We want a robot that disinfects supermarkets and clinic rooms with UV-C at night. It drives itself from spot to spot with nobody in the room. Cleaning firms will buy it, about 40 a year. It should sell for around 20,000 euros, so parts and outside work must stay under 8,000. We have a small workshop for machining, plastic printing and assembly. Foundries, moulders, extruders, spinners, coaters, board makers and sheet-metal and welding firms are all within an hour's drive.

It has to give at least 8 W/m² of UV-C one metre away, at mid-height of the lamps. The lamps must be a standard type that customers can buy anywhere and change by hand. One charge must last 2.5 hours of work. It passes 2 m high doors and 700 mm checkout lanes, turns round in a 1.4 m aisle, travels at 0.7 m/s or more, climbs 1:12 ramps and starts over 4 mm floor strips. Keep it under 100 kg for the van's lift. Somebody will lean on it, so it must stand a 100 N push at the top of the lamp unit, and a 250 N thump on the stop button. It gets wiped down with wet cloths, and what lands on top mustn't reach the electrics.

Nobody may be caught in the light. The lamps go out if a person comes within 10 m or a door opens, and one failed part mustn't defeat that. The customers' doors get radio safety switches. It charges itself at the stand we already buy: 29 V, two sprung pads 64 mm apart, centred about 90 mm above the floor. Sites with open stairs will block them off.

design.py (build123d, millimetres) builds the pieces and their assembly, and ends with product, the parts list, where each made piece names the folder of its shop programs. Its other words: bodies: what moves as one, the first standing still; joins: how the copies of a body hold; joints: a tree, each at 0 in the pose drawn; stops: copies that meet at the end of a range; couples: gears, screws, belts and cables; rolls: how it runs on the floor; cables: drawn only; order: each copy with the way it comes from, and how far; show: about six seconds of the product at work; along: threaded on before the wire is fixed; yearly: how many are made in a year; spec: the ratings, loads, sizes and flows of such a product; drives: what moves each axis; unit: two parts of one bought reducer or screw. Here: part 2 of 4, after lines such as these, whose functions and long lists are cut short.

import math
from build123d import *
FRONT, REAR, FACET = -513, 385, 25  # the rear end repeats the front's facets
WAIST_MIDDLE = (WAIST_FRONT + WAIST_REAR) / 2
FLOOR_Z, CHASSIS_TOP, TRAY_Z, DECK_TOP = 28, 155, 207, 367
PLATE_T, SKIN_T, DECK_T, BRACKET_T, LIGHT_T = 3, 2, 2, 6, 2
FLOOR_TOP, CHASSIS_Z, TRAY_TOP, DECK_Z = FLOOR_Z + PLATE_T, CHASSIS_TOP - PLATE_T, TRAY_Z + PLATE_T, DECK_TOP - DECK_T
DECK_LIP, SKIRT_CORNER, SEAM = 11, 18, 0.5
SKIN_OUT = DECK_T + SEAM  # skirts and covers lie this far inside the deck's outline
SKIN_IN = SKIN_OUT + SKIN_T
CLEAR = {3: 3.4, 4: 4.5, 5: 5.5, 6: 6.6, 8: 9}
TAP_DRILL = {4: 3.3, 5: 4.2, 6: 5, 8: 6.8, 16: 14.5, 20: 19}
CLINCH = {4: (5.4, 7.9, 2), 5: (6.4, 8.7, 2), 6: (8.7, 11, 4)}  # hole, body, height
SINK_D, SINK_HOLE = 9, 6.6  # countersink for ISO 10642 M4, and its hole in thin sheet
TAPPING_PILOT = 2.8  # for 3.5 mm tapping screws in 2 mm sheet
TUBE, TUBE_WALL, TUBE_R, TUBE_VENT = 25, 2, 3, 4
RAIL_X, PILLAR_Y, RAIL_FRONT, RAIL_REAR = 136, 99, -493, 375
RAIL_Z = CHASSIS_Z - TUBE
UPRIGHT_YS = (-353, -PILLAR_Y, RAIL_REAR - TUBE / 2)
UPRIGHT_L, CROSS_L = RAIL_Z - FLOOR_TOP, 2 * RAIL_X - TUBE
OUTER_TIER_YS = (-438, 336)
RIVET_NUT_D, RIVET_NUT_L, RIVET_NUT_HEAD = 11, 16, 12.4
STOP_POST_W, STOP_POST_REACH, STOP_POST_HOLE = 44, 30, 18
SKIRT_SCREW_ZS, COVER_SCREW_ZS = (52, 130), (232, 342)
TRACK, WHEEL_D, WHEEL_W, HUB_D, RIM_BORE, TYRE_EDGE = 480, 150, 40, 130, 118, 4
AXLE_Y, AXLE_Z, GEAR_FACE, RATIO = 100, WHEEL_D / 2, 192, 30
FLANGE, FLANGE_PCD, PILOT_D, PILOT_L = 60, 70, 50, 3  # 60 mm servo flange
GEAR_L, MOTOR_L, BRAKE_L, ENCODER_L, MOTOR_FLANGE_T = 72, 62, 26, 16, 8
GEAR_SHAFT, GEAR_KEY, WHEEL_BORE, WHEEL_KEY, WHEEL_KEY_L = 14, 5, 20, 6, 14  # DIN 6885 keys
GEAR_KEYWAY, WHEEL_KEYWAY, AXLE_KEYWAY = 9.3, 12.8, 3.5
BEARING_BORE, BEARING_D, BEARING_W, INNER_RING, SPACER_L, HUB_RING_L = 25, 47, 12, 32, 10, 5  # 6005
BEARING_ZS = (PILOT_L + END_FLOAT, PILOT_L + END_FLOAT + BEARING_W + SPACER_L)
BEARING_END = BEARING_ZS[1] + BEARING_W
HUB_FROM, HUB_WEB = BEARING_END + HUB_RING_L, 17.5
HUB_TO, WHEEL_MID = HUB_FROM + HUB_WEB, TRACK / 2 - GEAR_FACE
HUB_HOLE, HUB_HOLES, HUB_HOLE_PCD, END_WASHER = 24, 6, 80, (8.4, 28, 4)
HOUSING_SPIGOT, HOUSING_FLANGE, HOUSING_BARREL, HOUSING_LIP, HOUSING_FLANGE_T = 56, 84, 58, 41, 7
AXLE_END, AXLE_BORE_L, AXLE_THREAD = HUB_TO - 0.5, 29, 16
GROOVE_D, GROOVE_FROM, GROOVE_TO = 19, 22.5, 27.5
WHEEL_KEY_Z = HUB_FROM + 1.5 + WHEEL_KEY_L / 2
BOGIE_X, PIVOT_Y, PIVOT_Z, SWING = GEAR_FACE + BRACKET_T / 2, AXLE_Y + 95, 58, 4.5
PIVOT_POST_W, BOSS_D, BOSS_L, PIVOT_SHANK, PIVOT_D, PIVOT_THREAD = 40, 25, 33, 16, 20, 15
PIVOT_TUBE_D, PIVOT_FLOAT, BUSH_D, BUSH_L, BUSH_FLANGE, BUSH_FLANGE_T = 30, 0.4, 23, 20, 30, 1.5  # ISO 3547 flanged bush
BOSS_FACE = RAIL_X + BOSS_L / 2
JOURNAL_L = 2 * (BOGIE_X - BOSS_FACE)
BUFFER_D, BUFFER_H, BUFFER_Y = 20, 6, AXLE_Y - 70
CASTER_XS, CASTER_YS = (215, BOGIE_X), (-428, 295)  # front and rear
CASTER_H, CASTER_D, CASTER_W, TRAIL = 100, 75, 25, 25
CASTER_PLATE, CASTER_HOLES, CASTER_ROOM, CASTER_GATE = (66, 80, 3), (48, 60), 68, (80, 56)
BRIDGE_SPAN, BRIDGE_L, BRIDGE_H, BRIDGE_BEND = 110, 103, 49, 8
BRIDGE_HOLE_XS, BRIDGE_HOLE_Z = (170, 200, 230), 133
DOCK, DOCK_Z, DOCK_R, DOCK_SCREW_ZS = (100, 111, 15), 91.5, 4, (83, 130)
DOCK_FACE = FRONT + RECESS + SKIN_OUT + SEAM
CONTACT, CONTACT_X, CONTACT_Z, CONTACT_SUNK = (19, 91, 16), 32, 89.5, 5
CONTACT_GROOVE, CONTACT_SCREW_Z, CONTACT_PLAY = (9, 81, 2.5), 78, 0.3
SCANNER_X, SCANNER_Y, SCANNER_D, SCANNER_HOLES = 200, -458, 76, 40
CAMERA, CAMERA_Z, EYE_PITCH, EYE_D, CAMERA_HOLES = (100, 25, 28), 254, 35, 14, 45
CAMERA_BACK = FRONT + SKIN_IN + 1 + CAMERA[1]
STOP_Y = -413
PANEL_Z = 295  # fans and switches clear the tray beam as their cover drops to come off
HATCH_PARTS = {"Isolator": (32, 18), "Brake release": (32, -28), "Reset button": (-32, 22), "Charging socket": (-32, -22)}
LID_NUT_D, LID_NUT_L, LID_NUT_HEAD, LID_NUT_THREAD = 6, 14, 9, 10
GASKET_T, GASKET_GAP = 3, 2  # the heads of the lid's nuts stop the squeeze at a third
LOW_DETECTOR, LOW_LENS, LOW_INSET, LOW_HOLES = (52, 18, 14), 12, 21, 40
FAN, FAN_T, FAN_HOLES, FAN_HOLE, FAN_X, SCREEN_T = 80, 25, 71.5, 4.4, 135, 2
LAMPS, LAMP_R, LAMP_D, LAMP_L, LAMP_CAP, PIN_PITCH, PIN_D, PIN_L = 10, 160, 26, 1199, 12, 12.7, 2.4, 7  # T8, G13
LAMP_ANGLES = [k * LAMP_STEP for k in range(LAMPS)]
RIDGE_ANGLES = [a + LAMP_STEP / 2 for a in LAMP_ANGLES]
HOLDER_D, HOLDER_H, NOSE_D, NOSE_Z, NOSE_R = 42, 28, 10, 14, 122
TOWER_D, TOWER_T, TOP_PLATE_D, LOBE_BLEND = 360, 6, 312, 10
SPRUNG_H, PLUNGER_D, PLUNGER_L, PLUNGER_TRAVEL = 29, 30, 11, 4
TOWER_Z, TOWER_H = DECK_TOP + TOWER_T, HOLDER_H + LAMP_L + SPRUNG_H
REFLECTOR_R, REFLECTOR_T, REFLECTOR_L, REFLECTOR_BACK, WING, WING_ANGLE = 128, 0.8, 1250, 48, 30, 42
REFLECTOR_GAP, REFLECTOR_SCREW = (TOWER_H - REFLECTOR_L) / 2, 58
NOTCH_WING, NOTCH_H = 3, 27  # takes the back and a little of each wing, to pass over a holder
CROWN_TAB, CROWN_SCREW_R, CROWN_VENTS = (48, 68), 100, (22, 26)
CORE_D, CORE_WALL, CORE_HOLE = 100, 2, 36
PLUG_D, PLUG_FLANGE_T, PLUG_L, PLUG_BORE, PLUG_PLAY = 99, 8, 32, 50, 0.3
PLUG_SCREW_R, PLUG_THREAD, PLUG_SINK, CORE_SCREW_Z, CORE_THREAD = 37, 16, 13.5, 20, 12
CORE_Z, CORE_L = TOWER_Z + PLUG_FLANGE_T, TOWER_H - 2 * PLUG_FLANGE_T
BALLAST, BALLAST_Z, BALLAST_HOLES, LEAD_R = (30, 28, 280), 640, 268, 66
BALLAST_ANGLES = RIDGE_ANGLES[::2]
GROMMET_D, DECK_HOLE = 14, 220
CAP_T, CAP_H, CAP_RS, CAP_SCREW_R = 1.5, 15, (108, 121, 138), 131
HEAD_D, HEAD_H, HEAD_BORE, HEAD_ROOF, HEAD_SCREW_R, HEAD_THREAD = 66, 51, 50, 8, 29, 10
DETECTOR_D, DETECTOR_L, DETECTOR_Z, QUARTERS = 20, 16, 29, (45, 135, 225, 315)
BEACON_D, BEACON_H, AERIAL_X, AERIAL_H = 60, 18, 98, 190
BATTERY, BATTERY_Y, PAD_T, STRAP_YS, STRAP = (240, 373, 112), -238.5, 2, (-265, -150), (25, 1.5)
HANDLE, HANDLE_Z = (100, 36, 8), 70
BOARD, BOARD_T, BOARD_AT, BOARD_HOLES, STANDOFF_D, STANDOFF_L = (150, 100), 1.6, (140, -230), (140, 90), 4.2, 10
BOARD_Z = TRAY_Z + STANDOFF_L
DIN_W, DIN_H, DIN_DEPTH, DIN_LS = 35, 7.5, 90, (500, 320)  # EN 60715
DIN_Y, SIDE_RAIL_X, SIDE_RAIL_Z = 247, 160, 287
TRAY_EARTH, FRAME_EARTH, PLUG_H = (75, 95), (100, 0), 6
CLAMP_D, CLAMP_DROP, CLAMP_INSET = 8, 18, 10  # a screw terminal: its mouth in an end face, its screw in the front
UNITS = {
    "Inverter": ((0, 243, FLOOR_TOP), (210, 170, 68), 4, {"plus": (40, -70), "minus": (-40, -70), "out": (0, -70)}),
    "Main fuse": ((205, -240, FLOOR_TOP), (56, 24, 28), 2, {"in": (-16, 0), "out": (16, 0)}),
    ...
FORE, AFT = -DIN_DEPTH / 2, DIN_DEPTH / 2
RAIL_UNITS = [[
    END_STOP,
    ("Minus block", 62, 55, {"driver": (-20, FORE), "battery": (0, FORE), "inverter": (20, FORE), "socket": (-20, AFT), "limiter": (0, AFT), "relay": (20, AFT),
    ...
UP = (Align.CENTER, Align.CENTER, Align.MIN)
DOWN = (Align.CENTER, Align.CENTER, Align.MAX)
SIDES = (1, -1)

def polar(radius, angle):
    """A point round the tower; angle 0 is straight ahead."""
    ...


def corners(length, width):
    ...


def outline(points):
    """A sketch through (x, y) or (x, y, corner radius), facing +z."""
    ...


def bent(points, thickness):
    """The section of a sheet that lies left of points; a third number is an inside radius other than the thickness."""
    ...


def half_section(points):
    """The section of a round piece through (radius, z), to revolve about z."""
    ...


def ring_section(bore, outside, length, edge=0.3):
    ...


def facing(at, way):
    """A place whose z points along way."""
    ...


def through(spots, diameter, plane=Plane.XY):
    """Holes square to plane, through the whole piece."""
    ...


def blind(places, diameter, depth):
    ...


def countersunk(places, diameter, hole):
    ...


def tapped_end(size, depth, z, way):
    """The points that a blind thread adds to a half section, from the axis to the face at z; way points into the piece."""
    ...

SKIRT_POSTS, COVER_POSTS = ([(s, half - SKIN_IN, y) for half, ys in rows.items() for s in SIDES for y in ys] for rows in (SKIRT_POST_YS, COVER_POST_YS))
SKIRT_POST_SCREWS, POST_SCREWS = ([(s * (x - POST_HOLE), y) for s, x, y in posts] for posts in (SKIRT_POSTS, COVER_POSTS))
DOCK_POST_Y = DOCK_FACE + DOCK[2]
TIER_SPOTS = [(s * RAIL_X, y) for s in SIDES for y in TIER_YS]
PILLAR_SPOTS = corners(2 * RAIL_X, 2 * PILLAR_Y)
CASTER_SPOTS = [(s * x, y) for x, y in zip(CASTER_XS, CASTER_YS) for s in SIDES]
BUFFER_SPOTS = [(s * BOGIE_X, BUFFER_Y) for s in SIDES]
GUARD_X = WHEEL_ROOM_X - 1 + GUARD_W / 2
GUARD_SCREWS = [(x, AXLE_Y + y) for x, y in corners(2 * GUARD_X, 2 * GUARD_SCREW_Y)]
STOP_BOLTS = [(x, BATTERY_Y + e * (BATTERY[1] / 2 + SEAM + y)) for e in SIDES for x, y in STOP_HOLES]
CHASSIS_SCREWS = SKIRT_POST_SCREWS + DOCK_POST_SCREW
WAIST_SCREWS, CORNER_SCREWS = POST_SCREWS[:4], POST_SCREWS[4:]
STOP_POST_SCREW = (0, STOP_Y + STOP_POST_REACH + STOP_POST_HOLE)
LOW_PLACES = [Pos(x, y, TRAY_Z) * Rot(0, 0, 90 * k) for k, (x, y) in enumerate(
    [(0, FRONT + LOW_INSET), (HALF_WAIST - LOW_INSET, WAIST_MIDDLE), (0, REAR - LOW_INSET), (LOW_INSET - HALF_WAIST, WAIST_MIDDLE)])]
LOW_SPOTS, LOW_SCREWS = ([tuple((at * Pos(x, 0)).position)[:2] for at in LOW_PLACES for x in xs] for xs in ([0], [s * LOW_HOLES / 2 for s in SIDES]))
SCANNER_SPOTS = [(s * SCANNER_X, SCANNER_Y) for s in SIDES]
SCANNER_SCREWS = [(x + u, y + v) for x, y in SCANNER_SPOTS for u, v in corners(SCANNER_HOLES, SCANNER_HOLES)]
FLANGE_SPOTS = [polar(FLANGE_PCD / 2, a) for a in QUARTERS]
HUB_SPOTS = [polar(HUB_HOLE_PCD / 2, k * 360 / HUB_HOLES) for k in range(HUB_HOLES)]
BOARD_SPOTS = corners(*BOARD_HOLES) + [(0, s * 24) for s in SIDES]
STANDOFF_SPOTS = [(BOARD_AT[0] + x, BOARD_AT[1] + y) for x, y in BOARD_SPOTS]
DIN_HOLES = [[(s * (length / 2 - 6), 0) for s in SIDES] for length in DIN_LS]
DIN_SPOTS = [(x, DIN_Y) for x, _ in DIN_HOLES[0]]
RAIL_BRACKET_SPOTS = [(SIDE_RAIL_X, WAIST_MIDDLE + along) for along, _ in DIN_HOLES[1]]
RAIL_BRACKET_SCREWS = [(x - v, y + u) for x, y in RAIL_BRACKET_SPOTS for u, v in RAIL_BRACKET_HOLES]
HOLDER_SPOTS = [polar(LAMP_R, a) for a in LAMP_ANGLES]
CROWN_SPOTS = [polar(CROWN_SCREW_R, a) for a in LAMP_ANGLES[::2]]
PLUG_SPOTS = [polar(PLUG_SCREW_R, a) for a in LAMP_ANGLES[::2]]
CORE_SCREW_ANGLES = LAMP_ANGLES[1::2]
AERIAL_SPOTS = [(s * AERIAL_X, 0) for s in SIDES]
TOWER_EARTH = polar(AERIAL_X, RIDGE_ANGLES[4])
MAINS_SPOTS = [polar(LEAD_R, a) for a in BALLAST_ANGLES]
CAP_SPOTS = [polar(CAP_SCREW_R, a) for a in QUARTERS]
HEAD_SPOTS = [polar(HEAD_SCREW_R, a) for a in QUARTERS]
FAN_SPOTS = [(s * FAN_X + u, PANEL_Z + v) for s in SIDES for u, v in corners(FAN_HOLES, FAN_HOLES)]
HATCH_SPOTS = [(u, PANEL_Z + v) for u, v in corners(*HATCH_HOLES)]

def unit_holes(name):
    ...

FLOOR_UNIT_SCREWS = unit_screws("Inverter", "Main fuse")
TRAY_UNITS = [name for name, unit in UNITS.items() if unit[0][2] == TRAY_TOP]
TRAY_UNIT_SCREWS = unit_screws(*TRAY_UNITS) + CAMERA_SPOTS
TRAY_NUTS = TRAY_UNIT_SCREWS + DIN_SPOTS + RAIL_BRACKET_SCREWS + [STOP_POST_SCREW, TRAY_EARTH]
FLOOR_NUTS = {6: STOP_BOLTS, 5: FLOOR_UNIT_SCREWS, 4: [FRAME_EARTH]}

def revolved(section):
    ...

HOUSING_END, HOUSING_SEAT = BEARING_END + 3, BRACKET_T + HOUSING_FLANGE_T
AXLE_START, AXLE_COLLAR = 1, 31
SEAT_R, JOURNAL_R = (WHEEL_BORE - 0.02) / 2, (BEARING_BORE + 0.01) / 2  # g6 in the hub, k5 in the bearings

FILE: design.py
AXLE_OUTSIDE = [(SEAT_R - 0.5, AXLE_END), (SEAT_R, AXLE_END - 0.5), (SEAT_R, HUB_FROM - 0.5), (JOURNAL_R - 0.5, HUB_FROM - 0.5), (JOURNAL_R, HUB_FROM - 1.5),
                (JOURNAL_R, BEARING_ZS[0]), (AXLE_COLLAR / 2, BEARING_ZS[0]), (AXLE_COLLAR / 2, AXLE_START)]
AXLE_SOCKET = [(GEAR_SHAFT / 2 + 0.5, AXLE_START), (GEAR_SHAFT / 2, AXLE_START + 0.5), (GEAR_SHAFT / 2, GROOVE_FROM), (GROOVE_D / 2, GROOVE_FROM),
               (GROOVE_D / 2, GROOVE_TO), (GEAR_SHAFT / 2, GROOVE_TO), (GEAR_SHAFT / 2, AXLE_BORE_L), (0, AXLE_BORE_L)]


def make_axle():
    """Takes the gearbox's shaft in a keyed socket, with a chip groove at its end."""
    with BuildPart() as axle:
        revolve(half_section(AXLE_OUTSIDE + AXLE_SOCKET + tapped_end(8, AXLE_THREAD, AXLE_END, -1)), Axis.Z)
        Box(GEAR_KEYWAY, GEAR_KEY, GROOVE_TO - 1, align=(Align.MIN, Align.CENTER, Align.MIN), mode=Mode.SUBTRACT)
        with BuildSketch(Plane.YZ.offset(WHEEL_BORE / 2 - AXLE_KEYWAY)):
            with Locations((0, WHEEL_KEY_Z)):
                SlotOverall(WHEEL_KEY_L, WHEEL_KEY, rotation=90)
        extrude(amount=WHEEL_KEY, mode=Mode.SUBTRACT)
    return axle.part


INNER_SPACER = (BEARING_BORE + 0.1, AXLE_COLLAR, SPACER_L)
OUTER_SPACER = (HOUSING_LIP + 1, BEARING_D - 0.1, SPACER_L)
HUB_RING = (BEARING_BORE + 0.1, AXLE_COLLAR, HUB_RING_L)


def make_inner_spacer():
    return revolved(ring_section(*INNER_SPACER))


def make_outer_spacer():
    return revolved(ring_section(*OUTER_SPACER))


def make_hub_ring():
    return revolved(ring_section(*HUB_RING))


def sleeve(bore, outside, length):
    with BuildPart() as piece:
        Cylinder(outside / 2, length, align=UP)
        Hole(bore / 2)
    return piece.part


# ================================================================ Tower
def tower_plate(shape, outer_z):
    """Holders and core are screwed on from its outer face, and centred by the countersinks; it is tapped for the crown."""
    with BuildPart() as plate:
        extrude(shape, amount=TOWER_T)
        through([(0, 0)], CORE_HOLE)
        through(AERIAL_SPOTS, GROMMET_D)
        through(CROWN_SPOTS, 4)
        for spots, size, sink in ((HOLDER_SPOTS, 4, SINK_D), (PLUG_SPOTS, 6, PLUG_SINK)):
            through(spots, CLEAR[size])
            countersunk([facing((x, y, outer_z), (0, 0, 1 if outer_z else -1)) for x, y in spots], sink, CLEAR[size])
    return plate.part


def make_foot_plate():
    with BuildSketch() as disc:
        Circle(TOWER_D / 2)
    with BuildPart() as plate:
        add(tower_plate(disc.sketch, 0))
        through(PILLAR_SPOTS, CLEAR[8])
        through(MAINS_SPOTS, GROMMET_D)
        through([TOWER_EARTH], 4)
    return plate.part


def make_top_plate():
    """With a lobe over each holder."""
    with BuildSketch() as lobed:
        Circle(TOP_PLATE_D / 2)
        with Locations(*HOLDER_SPOTS):
            Circle(HOLDER_D / 2)
        fillet([v for v in lobed.vertices() if min(math.dist((v.X, v.Y), spot) for spot in HOLDER_SPOTS) < HOLDER_D / 2 + 0.1
                and abs(math.hypot(v.X, v.Y) - TOP_PLATE_D / 2) < 0.1], LOBE_BLEND)
    with BuildPart() as plate:
        add(tower_plate(lobed.sketch, TOWER_T))
        through(CAP_SPOTS, 4)
    return plate.part


def round_tower(radius, angles, z):
    """Places on a circle whose z points outward."""
    return [facing((*polar(radius, a), z), (*polar(1, a), 0)) for a in angles]


def make_crown():
    """Centres the core's plug; its ten upright tabs carry the reflectors."""
    width, height = CROWN_TAB
    tab = bent([(-REFLECTOR_R, height), (-REFLECTOR_R, 0), (3 * LIGHT_T - REFLECTOR_R, 0)], LIGHT_T)
    with BuildPart() as crown:
        with BuildSketch():
            RegularPolygon(REFLECTOR_R - 2 * LIGHT_T, LAMPS, major_radius=False)
        extrude(amount=LIGHT_T)
        for angle in LAMP_ANGLES:
            extrude(Rot(0, 0, angle) * (Plane.YZ * tab), amount=width / 2, both=True)
        through([(0, 0)], PLUG_D + 0.6)
        for radius, diameter in zip((LEAD_R, AERIAL_X), CROWN_VENTS):
            through([polar(radius, a) for a in RIDGE_ANGLES], diameter)
        through(CROWN_SPOTS, CLEAR[4])
        blind(round_tower(REFLECTOR_R, LAMP_ANGLES, NOSE_Z), NOSE_D + 1, LIGHT_T)
        blind(round_tower(REFLECTOR_R, LAMP_ANGLES, REFLECTOR_SCREW), TAPPING_PILOT, LIGHT_T)
    return crown.part


BALLAST_SCREW_ZS = [BALLAST_Z + s * BALLAST_HOLES / 2 for s in SIDES]
CORE_MOUTHS = [at for z in BALLAST_SCREW_ZS for at in round_tower(CORE_D / 2, BALLAST_ANGLES, z - CORE_Z)]
CORE_END_MOUTHS = [at for z in (CORE_SCREW_Z - PLUG_FLANGE_T, CORE_L + PLUG_FLANGE_T - CORE_SCREW_Z) for at in round_tower(CORE_D / 2, CORE_SCREW_ANGLES, z)]


def make_core():
    """The tower's spine, which carries the ballasts. All its holes are drilled in one jig, which keeps both plates in line."""
    with BuildPart() as core:
        add(sleeve(CORE_D - 2 * CORE_WALL, CORE_D, CORE_L))
        blind(CORE_MOUTHS, TAPPING_PILOT, 2 * CORE_WALL)
        blind(CORE_END_MOUTHS, CLEAR[5], 2 * CORE_WALL)
    return core.part


SPIGOT_R = (CORE_D - PLUG_PLAY) / 2 - CORE_WALL
PLUG_OUTSIDE = [(SPIGOT_R - 1, PLUG_L), (SPIGOT_R, PLUG_L - 1), (SPIGOT_R, PLUG_FLANGE_T), (PLUG_D / 2, PLUG_FLANGE_T), (PLUG_D / 2, 0.5), (PLUG_D / 2 - 0.5, 0)]
PLUG_INSIDE = [(PLUG_BORE / 2 + 1, 0), (PLUG_BORE / 2, 1), (PLUG_BORE / 2, PLUG_L - 1), (PLUG_BORE / 2 + 1, PLUG_L)]
PLUG_MOUTHS = {6: [facing((x, y, 0), (0, 0, -1)) for x, y in PLUG_SPOTS], 5: round_tower(SPIGOT_R, CORE_SCREW_ANGLES, CORE_SCREW_Z)}
PLUG_THREADS = {6: PLUG_THREAD, 5: CORE_THREAD}


def make_core_plug():
    """Bonded and screwed into an end of the core; the plate is screwed flat on its face."""
    with BuildPart() as plug:
        revolve(half_section(PLUG_OUTSIDE + PLUG_INSIDE), Axis.Z)
        for size, mouths in PLUG_MOUTHS.items():
            blind(mouths, size, PLUG_THREADS[size])
            blind(mouths, TAP_DRILL[size], PLUG_THREADS[size] + 3)
    return plug.part


def make_reflector():
    """A trough behind one tube; its back lies on y = 0 and it opens toward -y. It goes on and off with the holders in place."""
    half = REFLECTOR_BACK / 2
    along = Vector(math.cos(math.radians(WING_ANGLE)), -math.sin(math.radians(WING_ANGLE)))
    (x, y, _), (u, v, _) = (Vector(half, 0) + along * reach for reach in (WING, NOTCH_WING))
    cut = [(u - s * along.Y, v + s * along.X) for s in (5, -5)]
    notch = outline(cut + [(-a, b) for a, b in cut[::-1]])
    with BuildPart() as trough:
        extrude(bent([(x, y), (half, 0, 1), (-half, 0, 1), (-x, y)], REFLECTOR_T), amount=REFLECTOR_L)
        for z in (0, REFLECTOR_L):
            extrude(Plane.XY.offset(z) * notch, amount=NOTCH_H, both=True, mode=Mode.SUBTRACT)
        through([(0, REFLECTOR_SCREW - REFLECTOR_GAP), (0, REFLECTOR_L + REFLECTOR_GAP - REFLECTOR_SCREW)], CLEAR[4], Plane.XZ)
    return trough.part


CAP_BEND = 4
CAP_INSIDE = [(0, CAP_H - CAP_T), (CAP_RS[0], CAP_H - CAP_T, CAP_BEND), (CAP_RS[1], 0, CAP_BEND), (CAP_RS[2], 0)]


def make_cap():
    """Hides the leads and the screws of the core, and carries head and aerials."""
    with BuildPart() as cap:
        revolve(Plane.XZ * bent(CAP_INSIDE, CAP_T), Axis.Z)
        through([(0, 0)], CORE_HOLE)
        through(CAP_SPOTS + HEAD_SPOTS, CLEAR[4])
        through(AERIAL_SPOTS, CLEAR[6])
    return cap.part


HEAD_OUTSIDE = [(HEAD_D / 2 - 0.5, 0), (HEAD_D / 2, 0.5), (HEAD_D / 2, HEAD_H - 2), (HEAD_D / 2 - 2, HEAD_H)]
HEAD_INSIDE = [(HEAD_BORE / 2 + 0.5, 0), (HEAD_BORE / 2, 0.5), (HEAD_BORE / 2, HEAD_H - HEAD_ROOF), (8, HEAD_H - HEAD_ROOF), (8, HEAD_H)]
HEAD_WINDOWS = round_tower(HEAD_D / 2, QUARTERS, DETECTOR_Z)
HEAD_MOUTHS = [facing((x, y, 0), (0, 0, -1)) for x, y in HEAD_SPOTS]


def make_head():
    """A cup: four detectors screw into its wall, M20 x 1, and the beacon into its roof, M16 x 1.5."""
    with BuildPart() as head:
        revolve(half_section(HEAD_OUTSIDE + HEAD_INSIDE[::-1]), Axis.Z)
        blind(HEAD_WINDOWS, DETECTOR_D, DETECTOR_L)
        blind(HEAD_MOUTHS, 4, HEAD_THREAD)
        blind(HEAD_MOUTHS, TAP_DRILL[4], HEAD_THREAD + 3)
    return head.part


def make_control_board():
    with BuildPart() as board:
        Box(*BOARD, BOARD_T, align=UP)
        through(BOARD_SPOTS, 3.2)
    return board.part


# ================================================================ Bought: fasteners
HEADS = {  # head diameter, head height, hexagon key
    "ISO4762": {4: (7, 4, 3), 5: (8.5, 5, 4)},
    "ISO7380": {3: (5.7, 1.65, 2), 4: (7.6, 2.2, 2.5), 5: (9.5, 2.75, 3), 6: (10.5, 3.3, 4), 8: (14, 4.4, 5)},
    "ISO10642": {4: (8.96, 2.48, 2.5), 6: (13.44, 3.72, 4)},
}
LUG = (4.3, 16, 1)
NUTS = {4: (7, 3.2), 6: (10, 5.2), 22: (27, 4)}  # across flats, height


def make_screw(name):
    standard, size = name.split()
    d, length = map(int, size[1:].split("x"))
    across, high, key = HEADS[standard][d]
    r = across / 2
    head = {"ISO4762": [(d / 2, 0), (r, 0), (r, 0.9 * high), (0.9 * r, high), (0, high)],
            "ISO7380": [(d / 2, 0), (r, 0), (r, 0.15 * high), (0.9 * r, 0.4 * high), (0.45 * r, high), (0, high)],
            "ISO10642": [(d / 2, -high), (r, 0), (0, 0)]}[standard]
    with BuildPart() as screw:
        revolve(half_section([(0, -length), (0.4 * d, -length), (d / 2, 0.1 * d - length), *head]), Axis.Z)
        with BuildSketch(Plane.XY.offset(head[-1][1])):
            RegularPolygon(key / 2, 6, major_radius=False)
        extrude(amount=-0.55 * high, mode=Mode.SUBTRACT)
    return screw.part


def make_tapping_screw():
    return revolved([(0, -9.5), (0.35, -9.5), (1.75, -6.7), (1.75, 0), (3.3, 0), (3.3, 1.7), (2.25, 2.9), (0, 2.9)])


def make_nut(d):
    with BuildPart() as nut:
        with BuildSketch():
            RegularPolygon(NUTS[d][0] / 2, 6, major_radius=False)
            Circle(d / 2, mode=Mode.SUBTRACT)
        extrude(amount=NUTS[d][1])
    return nut.part


def make_lock_nut():
    with BuildPart() as nut:
        add(make_nut(4))
        add(sleeve(4, 6.6, 5))
    return nut.part


def make_clinch_nut(d):
    shank, body, high = CLINCH[d]
    return revolved([(d / 2, -0.9), (shank / 2, -0.9), (shank / 2, 0), (body / 2, 0), (body / 2, high), (d / 2, high)])


def make_rivet_nut():
    r, head = RIVET_NUT_D / 2, RIVET_NUT_HEAD / 2
    return revolved([(4, 0), (4, -RIVET_NUT_L), (r, -RIVET_NUT_L), (r, r - head), (head, 0)])


def make_lid_nut():
    """Closed at its lower end, so that nothing runs down the screw; its head stands on z = 0."""
    r, head, floor = LID_NUT_D / 2, LID_NUT_HEAD / 2, GASKET_GAP - LID_NUT_THREAD
    return revolved([(0, -LID_NUT_L), (r, -LID_NUT_L), (r, 0), (head, 0), (head, GASKET_GAP), (2, GASKET_GAP), (2, floor), (0, floor)])


def make_pivot_bush():
    """Its flange stands on z = 0."""
    bore, tight = PIVOT_D / 2, (BUSH_D + 0.05) / 2
    return revolved([(bore, -BUSH_L), (tight - 0.4, -BUSH_L), (tight, 1 - BUSH_L), (tight, 0), (BUSH_FLANGE / 2, 0), (BUSH_FLANGE / 2, BUSH_FLANGE_T),
                     (bore, BUSH_FLANGE_T)])


def make_bump_stop():
    return revolved([(0, 0), (BUFFER_D / 2, 0), (BUFFER_D / 2 - 1, BUFFER_H, 1), (0, BUFFER_H)])


def make_wheel_key():
    with BuildPart() as key:
        with BuildSketch():
            SlotOverall(WHEEL_KEY_L, WHEEL_KEY, rotation=90)
        extrude(amount=WHEEL_KEY)
    return key.part


def make_grommet(hole, grip):
    """A push-in bush, a little larger than its hole."""
    r, tight = hole / 2, 1.03 * hole / 2
    return revolved([(r - 1.5, -grip), (tight, -grip), (tight, 0), (r + 2, 0), (r + 2, 3), (r - 1.5, 3)])


# ================================================================ Bought: gearbox, motor, wheels and casters
def servo_flange():
    with BuildSketch() as flange:
        Rectangle(FLANGE, FLANGE)
        chamfer(flange.vertices(), 3)
    return flange.sketch


def make_gearbox_case():
    with BuildPart() as case:
        Cylinder(FLANGE / 2 - 0.5, GEAR_L, align=DOWN)
        extrude(servo_flange(), amount=-12)
        extrude(Plane.XY.offset(-GEAR_L) * servo_flange(), amount=20)
        add(sleeve(HOUSING_LIP + 1, PILOT_D - 0.03, PILOT_L))
        room = [(0, 0), (GEAR_SHAFT / 2 + 0.03, 0), (GEAR_SHAFT / 2 + 0.03, -6), (22, -6), (22, -30.2), (19, -30.2), (19, -50), (12, -50),
                (12, PILOT_L + 0.2 - GEAR_L), (PILOT_D / 2, PILOT_L + 0.2 - GEAR_L), (PILOT_D / 2, -GEAR_L), (0, -GEAR_L)]
        revolve(half_section(room), Axis.Z, mode=Mode.SUBTRACT)
        blind([Pos(x, y, 0) for x, y in FLANGE_SPOTS], 5, 10)
        blind([facing((x, y, -GEAR_L), (0, 0, -1)) for x, y in FLANGE_SPOTS], 4, 10)
    return case.part


def make_gearbox_output():
    """Planet carrier and keyed shaft."""
    r = (GEAR_SHAFT - 0.02) / 2
    with BuildPart() as output:
        revolve(half_section([(0, -16), (6.2, -16), (6.2, -30), (21.5, -30), (21.5, -6.2), (r, -6.2), (r, 24.5), (r - 0.5, 25), (0, 25)]), Axis.Z)
        with BuildSketch(Plane.YZ):
            with Locations((0, 12)):
                SlotOverall(16, GEAR_KEY - 0.02, rotation=90)
        extrude(amount=GEAR_KEYWAY - 0.3)
    return output.part


def make_gearbox_sun():
    """Sun gear with its keyed hub and thrust collar."""
    mouth, floor = 4 - GEAR_L, 26 - GEAR_L
    with BuildPart() as sun:
        revolve(half_section([(4, mouth), (11.95, mouth), (11.95, -49.9), (16, -49.9), (16, -44), (6, -44), (6, -16.2), (0, -16.2), (0, floor), (4, floor)]), Axis.Z)
        with Locations((0, 0, mouth)):
            Box(5.4, 3, 18, align=(Align.MIN, Align.CENTER, Align.MIN), mode=Mode.SUBTRACT)
    return sun.part


MOTOR_PLUGS = {"motor": (38, -38), "brake": (33, -MOTOR_L - BRAKE_L / 2), "encoder": (26, -MOTOR_L - BRAKE_L - ENCODER_L / 2)}


def motor_plug(name, size):
    height, z = MOTOR_PLUGS[name]
    with Locations((height, 0, z)):
        Box(9, size, size, align=(Align.MAX, Align.CENTER, Align.CENTER))


def make_motor_stator():
    with BuildPart() as stator:
        extrude(servo_flange(), amount=-MOTOR_L)
        with BuildSketch(Plane.XY.offset(-MOTOR_FLANGE_T)):
            with Locations(*corners(FLANGE, FLANGE)):
                RectangleRounded(21, 21, 4)
        extrude(amount=-MOTOR_L, mode=Mode.SUBTRACT)
        Cylinder(PILOT_D / 2 - 0.02, PILOT_L, align=UP)
        motor_plug("motor", 16)
        blind([Pos(0, 0, -10)], 30, MOTOR_L - 18)
        through([(0, 0)], 8.06)
        through(FLANGE_SPOTS, CLEAR[4])
    return stator.part


def make_motor_rotor():
    """Keyed shaft, magnets, brake disc and code wheel."""
    end = -MOTOR_L - BRAKE_L - ENCODER_L + 3
    with BuildPart() as rotor:
        with Locations((0, 0, 25)):
            Cylinder(3.99, 25 - end, align=DOWN)
        with Locations((0, 0, 13)):
            Box(5.2, 2.98, 14, align=(Align.MIN, Align.CENTER, Align.CENTER))
        for radius, z, length in ((14.5, -10.2, MOTOR_L - 18.4), (22, -MOTOR_L - 14, 4), (13, end + 6, 1)):
            with Locations((0, 0, z)):
                Cylinder(radius, length, align=DOWN)
    return rotor.part


def make_motor_brake():
    with BuildPart() as brake:
        with Locations((0, 0, -MOTOR_L)):
            Cylinder(27, BRAKE_L, align=DOWN)
        motor_plug("brake", 10)
        blind([Pos(0, 0, -MOTOR_L - 13.7)], 46, 4.6)
        through([(0, 0)], 9)
    return brake.part


def make_motor_encoder():
    with BuildPart() as encoder:
        with Locations((0, 0, -MOTOR_L - BRAKE_L)):
            Cylinder(20, ENCODER_L, align=DOWN)
        motor_plug("encoder", 10)
        blind([Pos(0, 0, -MOTOR_L - BRAKE_L)], 30, ENCODER_L - 2)
    return encoder.part


def make_wheel_hub():
    """Dished, so that the bearing housing reaches into the wheel; bore 20 H7."""
    dishes = [[(RIM_BORE / 2 + 1, s * WHEEL_W / 2), (RIM_BORE / 2, s * (WHEEL_W / 2 - 1)), (RIM_BORE / 2, z),
               (WHEEL_BORE / 2 + 0.5, z), (WHEEL_BORE / 2, z - s * 0.5)] for s, z in ((-1, HUB_FROM - WHEEL_MID), (1, HUB_TO - WHEEL_MID))]
    with BuildPart() as hub:
        revolve(half_section(dishes[0] + dishes[1][::-1] + [(HUB_D / 2, s * WHEEL_W / 2) for s in SIDES]), Axis.Z)
        Box(WHEEL_KEYWAY, WHEEL_KEY, WHEEL_W, align=(Align.MIN, Align.CENTER, Align.CENTER), mode=Mode.SUBTRACT)
        through(HUB_SPOTS, HUB_HOLE)
    return hub.part


def make_tyre():
    r, w = WHEEL_D / 2, WHEEL_W / 2
    return revolved([(HUB_D / 2, -w), (r - 0.5, -w, TYRE_EDGE), (r, 0), (r - 0.5, w, TYRE_EDGE), (HUB_D / 2, w)])


def make_caster_plate():
    """With its ball race and king pin; it hangs from z = 0."""
    with BuildPart() as plate:
        with BuildSketch():
            RectangleRounded(*CASTER_PLATE[:2], 6)
        extrude(amount=-CASTER_PLATE[2])
        revolve(half_section([(0, -1), (25, -1), (25, -8), (6, -8), (6, -12.2), (10, -12.2), (10, -15), (0, -15)]), Axis.Z)
        through(corners(*CASTER_HOLES), CLEAR[6])
    return plate.part


def make_caster_fork():
    axle_z, inside = CASTER_D / 2 - CASTER_H, CASTER_W / 2 + 0.5
    cheek = outline([(-20, -10), (20, -10), (TRAIL + 11, axle_z - 10, 9), (TRAIL - 11, axle_z - 10, 9)])
    with BuildPart() as fork:
        with Locations((0, 0, -8.05)):
            Cylinder(26, 4.1, align=DOWN)
        through([(0, 0)], 12.1)
        for s in SIDES:
            extrude(Plane.YZ.offset(s * inside) * cheek, amount=s * 2.5)
        with Locations((0, TRAIL, axle_z)):
            Cylinder(4, 2 * inside + 11, rotation=(0, 90, 0))
    return fork.part


def make_caster_wheel():
    r, w = CASTER_D / 2, CASTER_W / 2
    half = [(4.05, w + 0.3), (10, w + 0.3), (10, w - 5), (r - 10, w - 5), (r - 10, w), (r, w, 5)]
    return revolved(half + [(p[0], -p[1], *p[2:]) for p in half[::-1]])


# ================================================================ Bought: electrics
def plugs_on(spots, z):
    with Locations(*[(x, y, z) for x, y in spots]):
        Box(12, 12, PLUG_H, align=UP)


def make_unit(name, fins=0):
    """A box on a base plate with screw holes."""
    _, (length, width, height), _, plugs = UNITS[name]
    with BuildPart() as unit:
        with BuildSketch():
            RectangleRounded(length, width, 4)
        extrude(amount=height)
        with BuildSketch():
            RectangleRounded(length, width + 26, 4)
        extrude(amount=2)
        if fins:
            with Locations((-length / 10, 0, height)), GridLocations(length * 0.6 / fins, 0, fins, 1):
                Box(length * 0.3 / fins, width * 0.6, 6, align=DOWN, mode=Mode.SUBTRACT)
        plugs_on(plugs.values(), height)
        through(unit_holes(name), CLEAR[4 if name in TRAY_UNITS else 5])
    return unit.part


def make_rail_unit(name):
    """Its foot clips under both lips of the mounting rail."""
    _, width, height, terminals = next(unit for row in RAIL_UNITS for unit in row if unit[0] == name)
    lip = DIN_W / 2
    half = [(lip + 0.1, DIN_H), (lip + 0.1, DIN_H - 1), (lip - 2, DIN_H - 1), (lip - 2, 3), (DIN_DEPTH / 2, 3), (DIN_DEPTH / 2, height, 2)]
    with BuildPart() as unit:
        extrude(Plane.YZ * outline(half + [(-p[0], *p[1:]) for p in half[::-1]]), amount=width / 2, both=True)
        for x, y in terminals.values():
            if y in (FORE, AFT):
                blind([facing((x, y, height - CLAMP_DROP), (0, y, 0)), Pos(x, y - math.copysign(CLAMP_INSET, y), height)], CLAMP_D, 1)
            else:
                plugs_on([(x, y)], height)
    return unit.part


def make_mounting_rail(row):
    half = [(13.5, 0), (13.5, DIN_H - 1), (DIN_W / 2, DIN_H - 1), (DIN_W / 2, DIN_H), (12.5, DIN_H), (12.5, 1)]
    with BuildPart() as rail:
        extrude(Plane.YZ * outline(half + [(-y, z) for y, z in half[::-1]]), amount=DIN_LS[row] / 2, both=True)
        through(DIN_HOLES[row], CLEAR[4])
    return rail.part


BATTERY_PLUGS = {"plus": (96, 87), "data": (75, 59), "minus": (-96, 87)}  # x and z on its front


def make_battery():
    """It is drawn out by the handle on its front."""
    width, reach, bar = HANDLE
    with BuildPart() as battery:
        Box(*BATTERY, align=UP)
        fillet(battery.edges().filter_by(Axis.Z), 6)
        with Locations(*[(x, -BATTERY[1] / 2, z) for x, z in BATTERY_PLUGS.values()]):
            Box(16, 2 * PLUG_H, 16)
        with BuildSketch(Plane.XY.offset(HANDLE_Z)):
            with Locations((0, -BATTERY[1] / 2)):
                RectangleRounded(width, 2 * reach, 2 * bar)
                RectangleRounded(width - 2 * bar, 2 * (reach - bar), bar, mode=Mode.SUBTRACT)
        extrude(amount=bar, both=True)
    return battery.part


def make_battery_strap():
    """Runs round battery, pad and floor plate; the buckle lies behind the left skirt."""
    width, t = STRAP
    high = PLATE_T + PAD_T + BATTERY[2]
    with BuildPart() as strap:
        with BuildSketch(Plane.XZ):
            with Locations((0, high / 2)):
                RectangleRounded(BATTERY[0] + 2 * t, high + 2 * t, t)
                Rectangle(BATTERY[0], high, mode=Mode.SUBTRACT)
        extrude(amount=width / 2, both=True)
        with Locations((BATTERY[0] / 2, 0, high / 2)):
            Box(8, width + 6, 36, align=(Align.MIN, Align.CENTER, Align.CENTER))
    return strap.part


def make_scanner_base():
    with BuildPart() as base:
        Cylinder(SCANNER_D / 2, 16, align=UP)
        blind([facing((x, y, 0), (0, 0, -1)) for x, y in corners(SCANNER_HOLES, SCANNER_HOLES)], 3, 7)
    return base.part


def make_scanner_window():
    return revolved([(0, 16), (SCANNER_D / 2 - 1, 16), (SCANNER_D / 2 - 4, 42, 3), (0, 42)])


def make_depth_camera():
    """Its back lies on y = 0."""
    width, depth, height = CAMERA
    with BuildPart() as camera:
        with BuildSketch(Plane.XZ):
            RectangleRounded(width, height, 8)
        extrude(amount=depth)
        plugs_on([(-30, -depth / 2)], height / 2)
        blind([facing((k * EYE_PITCH, -depth, 0), (0, -1, 0)) for k in (-1, 0, 1)], EYE_D - 4, 1.5)
        blind([facing((s * CAMERA_HOLES / 2, 0, 0), (0, 1, 0)) for s in SIDES], 3, 6)
    return camera.part


def make_fan():
    """Its inlet face lies on z = 0."""
    with BuildPart() as fan:
        with BuildSketch():
            RectangleRounded(FAN, FAN, 4)
            Circle(FAN / 2 - 2, mode=Mode.SUBTRACT)
        extrude(amount=-FAN_T)
        with Locations((0, 0, -2)):
            Cylinder(16, FAN_T - 2, align=DOWN)
        with Locations((0, 0, 1 - FAN_T)), PolarLocations(FAN / 4, 4):
            Box(FAN / 2 - 2, 4, 2)
        with Locations((0, 0, -11)), PolarLocations(25, 7):
            Box(22, 18, 1.2, rotation=(40, 0, 0))
        through(corners(FAN_HOLES, FAN_HOLES), FAN_HOLE)
    return fan.part


def make_dust_screen():
    with BuildPart() as screen:
        with BuildSketch():
            RectangleRounded(FAN, FAN, 4)
            with GridLocations(12, 12, 5, 5):
                Rectangle(11, 11, mode=Mode.SUBTRACT)
        extrude(amount=-SCREEN_T)
        through(corners(FAN_HOLES, FAN_HOLES), CLEAR[4])
    return screen.part


PANEL_DEPTH = 40  # of the panel switches, behind the face at z = 0


def panel_part(front):
    """An M22 x 1 barrel behind the given front."""
    return revolved([(0, -PANEL_DEPTH), (10, -PANEL_DEPTH), (10, -14), (11, -14), (11, 0), *front])


def make_stop_switch():
    return panel_part([(24, 0), (24, 2), (15, 7), (14, 16), (9, 16), (9, 22), (0, 22)])


def make_stop_mushroom():
    return revolved([(0, 22), (10, 22), (18, 26), (18, 33, 3), (0, 36)])


def make_reset_button():
    return panel_part([(14.5, 0), (14.5, 5), (11, 5), (11, 3), (0, 3)])


def make_brake_release():
    """With its key drawn out."""
    with BuildPart() as switch:
        add(panel_part([(14.5, 0), (14.5, 5), (9, 8), (0, 8)]))
        with Locations((0, 0, 8)):
            Box(2, 8, 15, align=DOWN, mode=Mode.SUBTRACT)
    return switch.part


def make_charging_socket():
    return panel_part([(15, 0), (15, 3), (8, 3), (8, -10), (0, -10)])


def make_isolator():
    """Goes in from behind, and is held by a nut in front."""
    with BuildPart() as isolator:
        with Locations((0, 0, -SKIN_T)):
            Box(50, 50, PANEL_DEPTH - SKIN_T, align=DOWN)
            Cylinder(11, 7, align=UP)
        Box(19, 6, 15, align=UP)
    return isolator.part


def make_tube():
    return revolved([(0, LAMP_CAP), (LAMP_D / 2, LAMP_CAP), (LAMP_D / 2, LAMP_L - LAMP_CAP), (0, LAMP_L - LAMP_CAP)])


def make_tube_cap():
    with BuildPart() as cap:
        Cylinder(LAMP_D / 2 - 0.3, LAMP_CAP, align=UP)
        with GridLocations(PIN_PITCH, 0, 2, 1):
            Cylinder(PIN_D / 2, PIN_L, align=DOWN)
    return cap.part


def holder_body(height):
    """The nose brings the leads in behind the reflector."""
    r = HOLDER_D / 2
    with BuildPart() as body:
        revolve(half_section([(0, 0), (r - 3, 0), (r - 3, 9), (r, 11), (r, 19), (r - 1, 19.5), (r, 20), (r, height - 2), (r - 2, height), (0, height)]), Axis.Z)
        with Locations(facing((0, 0, NOSE_Z), (0, 1, 0))):
            Cylinder(NOSE_D / 2, LAMP_R - NOSE_R, align=UP)
        blind([facing((0, 0, 0), (0, 0, -1))], 4, 12)
    return body.part


def pin_track(z):
    """G13: the pins slide in through the slot and lock by a quarter turn."""
    with BuildSketch(Plane.XY.offset(z)) as track:
        Circle((PIN_PITCH + PIN_D) / 2)
        Circle((PIN_PITCH - PIN_D) / 2, mode=Mode.SUBTRACT)
        with Locations((0, PIN_PITCH / 2)):
            Rectangle(PIN_D + 0.6, HOLDER_D, align=(Align.CENTER, Align.MAX))
    extrude(track.sketch, amount=-PIN_L - 0.5, mode=Mode.SUBTRACT)


def make_lamp_holder():
    with BuildPart() as holder:
        add(holder_body(HOLDER_H))
        pin_track(HOLDER_H)
    return holder.part

def make_sprung_holder():
    height = SPRUNG_H - PLUNGER_TRAVEL
    with BuildPart() as holder:
        add(holder_body(height))
        blind([Pos(0, 0, height)], PLUNGER_D + 0.2, PLUNGER_L)
        pin_track(SPRUNG_H)
    return holder.part


def make_holder_plunger():
    """At the middle of its travel; its spring presses it on the tube's cap."""
    with BuildPart() as plunger:
        with Locations((0, 0, SPRUNG_H)):
            Cylinder(PLUNGER_D / 2, PLUNGER_L, align=DOWN)
        pin_track(SPRUNG_H)
    return plunger.part


BALLAST_ENDS = BALLAST[2] / 2 - 14


def make_ballast():
    """Its base lies on y = 0; push-in terminals at both ends."""
    width, depth, length = BALLAST
    back = (Align.CENTER, Align.MAX, Align.CENTER)
    with BuildPart() as ballast:
        Box(width, 1, length, align=back)
        Box(width, depth, length - 44, align=back)
        with Locations((0, CORE_D / 2 - LEAD_R, 0)):
            Box(width - 2, 12, 2 * BALLAST_ENDS)
        through([(0, s * BALLAST_HOLES / 2) for s in SIDES], 4, Plane.XZ)
    return ballast.part


def make_detector():
    r = DETECTOR_D / 2
    return revolved([(0, -DETECTOR_L), (r, -DETECTOR_L), (r, 0), (r + 1, 0), (r + 1, 1), (r - 0.5, 1), (r - 4, 5, 5), (0, 5)])


def make_low_detector():
    """Hangs from z = 0, and looks toward -y; its lead leaves at the top."""
    with BuildPart() as detector:
        with BuildSketch():
            RectangleRounded(*LOW_DETECTOR[:2], 3)
            with Locations((0, -4)):
                Circle(LOW_LENS)
        extrude(amount=-LOW_DETECTOR[2])
        blind([Pos(s * LOW_HOLES / 2, 0, 0) for s in SIDES], 3, 7)
    return detector.part


def make_beacon():
    return revolved([(0, -HEAD_ROOF), (8, -HEAD_ROOF), (8, 0), (BEACON_D / 2, 0), (BEACON_D / 2 - 1, BEACON_H, 3), (0, BEACON_H)])


AERIAL_STUB = 9


def make_aerial():
    return revolved([(0, -AERIAL_STUB), (3, -AERIAL_STUB), (3, 0), (6, 0), (6, 26), (5, 28), (5, 110), (2.5, AERIAL_H, 2), (0, AERIAL_H)])


# ================================================================ Places of all copies
X, Y, Z = Vector(1, 0, 0), Vector(0, 1, 0), Vector(0, 0, 1)
HALF_TURNS = [Rot(0, 0, 0), Rot(0, 0, 180)]
FLIP = Rot(0, 180, 0)
# The first of each pair is at +x, the robot's own left.
DRIVES = [Pos(0, AXLE_Y, 0) * turn * Plane((GEAR_FACE, 0, AXLE_Z), x_dir=Z, z_dir=X).location for turn in HALF_TURNS]
MOTORS = [drive * Pos(0, 0, -GEAR_L) * Rot(0, 0, 90 * s) for drive, s in zip(DRIVES, SIDES)]  # plugs toward the duct
PIVOTS = [facing((s * BOSS_FACE, PIVOT_Y, PIVOT_Z), X * s) for s in SIDES]
DOCK_PLANE = Plane((0, DOCK_FACE, 0), x_dir=X, z_dir=-Y).location
HATCH_PLANE = Plane((0, REAR - SKIN_OUT, PANEL_Z), x_dir=-X, z_dir=Y).location
FAN_PLANES = [Plane((s * FAN_X, REAR - SKIN_IN, PANEL_Z), x_dir=-X, z_dir=Y).location for s in SIDES]
DIN_PLANES = [Pos(0, DIN_Y, TRAY_TOP), Plane((SIDE_RAIL_X, WAIST_MIDDLE, SIDE_RAIL_Z), x_dir=Y, z_dir=X).location]
TOWER_ENDS = [Pos(0, 0, TOWER_Z), Pos(0, 0, TOWER_Z + TOWER_H) * FLIP]
EARTH_PLACES = [Pos(*TRAY_EARTH, TRAY_TOP), Pos(*FRAME_EARTH, FLOOR_TOP), Pos(*TOWER_EARTH, DECK_TOP) * FLIP]
LAMP_PLACES = [Rot(0, 0, a) * Pos(0, -LAMP_R, TOWER_Z + HOLDER_H) for a in LAMP_ANGLES]


def upright(spots, z):
    return [Pos(x, y, z) for x, y in spots]


def hanging(spots, z):
    return [Pos(x, y, z) * FLIP for x, y in spots]


def on_drives(*places):
    return [drive * (Pos(0, 0, at) if isinstance(at, (int, float)) else at) for drive in DRIVES for at in places]


def on_pivots(inner, outer):
    """A pair on each pivot, back to back."""
    return [pivot * at for pivot in PIVOTS for at in (Pos(0, 0, inner) * FLIP, Pos(0, 0, outer))]


def post_places(posts, z):
    return [Pos(s * x, y, z) * Rot(0, 0, 90 + 90 * s) for s, x, y in posts]


def skin_screws(posts, zs):
    return [facing((s * (x + SKIN_T), y, z), X * s) for s, x, y in posts for z in zs]


def on_hatch(name, z=0):
    return HATCH_PLANE * Pos(*HATCH_PARTS[name], SKIN_T + z)


def rail_places():
    """The places of each kind of unit, and the copies on each rail."""
    places, rows = {}, []
    for row, plane in zip(RAIL_UNITS, DIN_PLANES):
        x = -sum(unit[1] for unit in row) / 2
        rows.append([])
        for name, width, _, _ in row:
            places.setdefault(name, []).append(plane * Pos(x + width / 2, 0, 0))
            rows[-1].append(f"{name}-{len(places[name])}")
            x += width
    return places, rows


RAIL_PLACES, RAIL_ROWS = rail_places()
TUBE_END = PIVOT_FLOAT / 2 + BUSH_FLANGE_T
PLACES = {
    "Floor plate": [Pos(0, 0, FLOOR_Z)],
    "Frame rail": [Pos(s * RAIL_X, RAIL_FRONT, RAIL_Z + TUBE / 2) * Rot(-90, 0, 0) for s in SIDES],
    "Frame upright": upright([(s * RAIL_X, y) for s in SIDES for y in UPRIGHT_YS], FLOOR_TOP),
    "Pivot post": upright([(s * RAIL_X, PIVOT_Y) for s in SIDES], FLOOR_TOP),
    **{name: [pivot * Pos(0, 0, z) for pivot in PIVOTS] for name, z in (("Pivot boss", -BOSS_L), ("Pivot pin", 0), ("Pivot tube", TUBE_END))},
    "Pivot bush": on_pivots(TUBE_END, JOURNAL_L - TUBE_END),
    "Pivot washer": on_pivots(-BOSS_L, JOURNAL_L),
    "Pivot screw": on_pivots(-BOSS_L - END_WASHER[2], JOURNAL_L + END_WASHER[2]),
    "Cross tube": [Pos(-CROSS_L / 2, UPRIGHT_YS[-1], RAIL_Z + TUBE / 2) * Rot(0, 90, 0)],
    "Skirt post": post_places(SKIRT_POSTS, FLOOR_TOP),
    "Dock post": [Pos(0, DOCK_POST_Y, FLOOR_TOP) * Rot(0, 0, 90)],
    "Caster bridge": [at * turn for at, turn in zip(upright(CASTER_SPOTS[:2], CASTER_H), HALF_TURNS)],
    "Bridge grommet": [facing((s * x, CASTER_YS[0] + BRIDGE_SPAN / 2, BRIDGE_HOLE_Z), Y) for s in SIDES for x in BRIDGE_HOLE_XS],
    "Battery stop": [Pos(0, BATTERY_Y, FLOOR_TOP + PAD_T) * turn * Pos(0, BATTERY[1] / 2 + SEAM, 0) for turn in HALF_TURNS],
    "Rivet nut": upright(TIER_SPOTS, CHASSIS_Z),
    "Battery screw": upright(STOP_BOLTS, FLOOR_TOP + PAD_T + PLATE_T),
    **{name: hanging(FLOOR_NUTS[size], FLOOR_Z) for name, size in (("Floor nut", 6), ("Unit nut", 5), ("Earth nut", 4))},
    "Drive bracket": [Pos(s * BOGIE_X - BRACKET_T / 2, 0, 0) for s in SIDES],
    "Caster shelf": upright(CASTER_SPOTS[2:], CASTER_H),
    "Bump stop": upright(BUFFER_SPOTS, FLOOR_TOP) + hanging(BUFFER_SPOTS, CHASSIS_Z),
    **{name: on_drives(0) for name in ("Bearing housing", "Axle", "Gearbox case", "Gearbox output", "Gearbox sun")},
    **{name: MOTORS for name in ("Motor stator", "Motor brake", "Motor encoder")},
    "Motor rotor": on_drives(-GEAR_L),
    **{name: on_drives(*BEARING_ZS) for name in ("Bearing outer ring", "Bearing inner ring")},
    **{name: on_drives(BEARING_ZS[0] + BEARING_W) for name in ("Inner spacer", "Outer spacer")},
    **{name: on_drives(WHEEL_MID) for name in ("Wheel hub", "Tyre")},
    "Hub ring": on_drives(BEARING_END),
    "Wheel key": on_drives(Plane((WHEEL_BORE / 2 - AXLE_KEYWAY, 0, WHEEL_KEY_Z), x_dir=Y, z_dir=X).location),
    "Wheel washer": on_drives(HUB_TO),
    "Wheel screw": on_drives(HUB_TO + END_WASHER[2]),
    "Housing screw": on_drives(*upright(FLANGE_SPOTS, HOUSING_SEAT)),
    "Motor screw": on_drives(*hanging(FLANGE_SPOTS, -GEAR_L - MOTOR_FLANGE_T)),
    **{name: upright(CASTER_SPOTS, CASTER_H) for name in ("Caster plate", "Caster fork")},
    "Caster wheel": [facing((x, y + TRAIL, CASTER_D / 2), X) for x, y in CASTER_SPOTS],
    "Caster screw": hanging([(x + u, y + v) for x, y in CASTER_SPOTS for u, v in corners(*CASTER_HOLES)], CASTER_H - CASTER_PLATE[2]),
    "Battery pad": [Pos(0, BATTERY_Y, FLOOR_TOP)],
    "Battery": [Pos(0, BATTERY_Y, FLOOR_TOP + PAD_T)],
    "Battery strap": [Pos(0, y, FLOOR_Z) for y in STRAP_YS],
    **{name: [Pos(*unit[0])] for name, unit in UNITS.items()},
    "Floor screw": upright(FLOOR_UNIT_SCREWS, FLOOR_TOP + 2),
    "Dock block": [DOCK_PLANE * Pos(0, DOCK_Z, 0)],
    "Dock contact": [DOCK_PLANE * Pos(s * CONTACT_X, CONTACT_Z, CONTACT[2] - CONTACT_SUNK) for s in SIDES],
    "Contact screw": [DOCK_PLANE * Pos(s * CONTACT_X, CONTACT_SCREW_Z, CONTACT[2] - CONTACT_SUNK - CONTACT_GROOVE[2]) for s in SIDES],
    **{name: [DOCK_PLANE * Pos(s * CONTACT_X, CONTACT_SCREW_Z, -DOCK[2] - z) * FLIP for s in SIDES]
       for name, z in (("Contact nut", 0), ("Contact lug", NUTS[4][1]), ("Lock nut", NUTS[4][1] + LUG[2]))},
    "Dock screw": [DOCK_PLANE * Pos(0, z, 0) for z in DOCK_SCREW_ZS],
    "Chassis plate": [Pos(0, 0, CHASSIS_Z)],
    "Chassis screw": upright(CHASSIS_SCREWS, CHASSIS_TOP),
    "Wheel guard": [Pos(s * GUARD_X, AXLE_Y, CHASSIS_TOP) for s in SIDES],
    "Guard nut": hanging(GUARD_SCREWS, CHASSIS_Z),
    "Guard screw": upright(GUARD_SCREWS, CHASSIS_TOP + LIGHT_T),
    **{name: upright(SCANNER_SPOTS, CHASSIS_TOP) for name in ("Scanner base", "Scanner window")},
    "Scanner screw": hanging(SCANNER_SCREWS, CHASSIS_Z),
    "Scanner grommet": hanging(SCANNER_SPOTS, CHASSIS_Z),
    "Tier post": upright(TIER_SPOTS, CHASSIS_TOP),
    "Cable duct": [Pos(0, 0, CHASSIS_TOP)],
    "Tray": [Pos(0, 0, TRAY_Z)],
    "Tray nut": hanging(TRAY_NUTS, TRAY_Z),
    "Tray beam": [Pos(0, y, TRAY_TOP) for y in OUTER_TIER_YS],
    "Tray screw": upright([(s * RAIL_X, y) for s in SIDES for y in OUTER_TIER_YS], TRAY_TOP + PLATE_T),
    "Low detector": LOW_PLACES,
    "Detector screw": upright(LOW_SCREWS, TRAY_TOP),
    "Detector grommet": upright(LOW_SPOTS, TRAY_TOP),
    "Unit screw": upright(TRAY_UNIT_SCREWS, TRAY_TOP + 2) + upright(DIN_SPOTS, TRAY_TOP + 1) + upright([STOP_POST_SCREW, *RAIL_BRACKET_SCREWS], TRAY_TOP + PLATE_T),
    "Earth lug": EARTH_PLACES,
    "Earth screw": [at * Pos(0, 0, LUG[2]) for at in EARTH_PLACES],
    "Standoff": upright(STANDOFF_SPOTS, TRAY_Z),
    "Control board": [Pos(*BOARD_AT, BOARD_Z)],
    "Board screw": upright(STANDOFF_SPOTS, BOARD_Z + BOARD_T),
    "Mounting rail": DIN_PLANES[:1],
    "Side rail": DIN_PLANES[1:],
    "Rail bracket": [at * Rot(0, 0, 90) for at in upright(RAIL_BRACKET_SPOTS, TRAY_TOP)],
    "Rail screw": [DIN_PLANES[1] * at for at in upright(DIN_HOLES[1], 1)],
    **RAIL_PLACES,
    "Camera bracket": [Pos(0, CAMERA_BACK, TRAY_TOP)],
    "Depth camera": [Pos(0, CAMERA_BACK, CAMERA_Z)],
    "Camera screw": [facing((s * CAMERA_HOLES / 2, CAMERA_BACK + LIGHT_T, CAMERA_Z), Y) for s in SIDES],
    "Cover post": post_places(COVER_POSTS[:4], TRAY_TOP),
    "Corner post": post_places(COVER_POSTS[4:], TRAY_TOP + PLATE_T),
    "Post screw": hanging(WAIST_SCREWS, TRAY_Z) + hanging(CHASSIS_SCREWS, FLOOR_Z),
    "Beam screw": hanging(CORNER_SCREWS, TRAY_Z),
    "Stop post": [Pos(0, STOP_Y + STOP_POST_REACH, TRAY_TOP) * Rot(0, 0, -90)],
    "Tower pillar": upright(PILLAR_SPOTS, TRAY_TOP),
    **{name: [Pos(0, 0, 0)] for name in ("Front skirt", "Rear skirt", "Front cover", "Rear cover")},
    **{name: [Pos(0, WAIST_MIDDLE, 0) * turn for turn in HALF_TURNS] for name in ("Side skirt", "Side cover")},
    "Skirt screw": skin_screws(SKIRT_POSTS, SKIRT_SCREW_ZS),
    "Cover screw": skin_screws(COVER_POSTS, COVER_SCREW_ZS),
    "Dust screen": FAN_PLANES,
    "Fan": [at * Pos(0, 0, -SCREEN_T) for at in FAN_PLANES],
    "Fan screw": [facing((x, REAR - SKIN_OUT, z), Y) for x, z in FAN_SPOTS],
    "Fan nut": [facing((x, REAR - SKIN_IN - SCREEN_T - FAN_T, z), -Y) for x, z in FAN_SPOTS],
    "Hatch": [HATCH_PLANE],
    "Hatch nut": [facing((x, REAR - SKIN_IN, z), -Y) for x, z in HATCH_SPOTS],
    "Hatch screw": [facing((x, REAR - SKIN_OUT + SKIN_T, z), Y) for x, z in HATCH_SPOTS],
    **{name: [on_hatch(name)] for name in HATCH_PARTS},
    "Panel nut": [on_hatch("Isolator"), *[on_hatch(name, -SKIN_T) * FLIP for name in list(HATCH_PARTS)[1:]], Pos(0, STOP_Y, DECK_Z - PLATE_T) * FLIP],
    "Deck": [Pos(0, 0, DECK_Z)],
    "Deck screw": upright(POST_SCREWS, DECK_TOP),
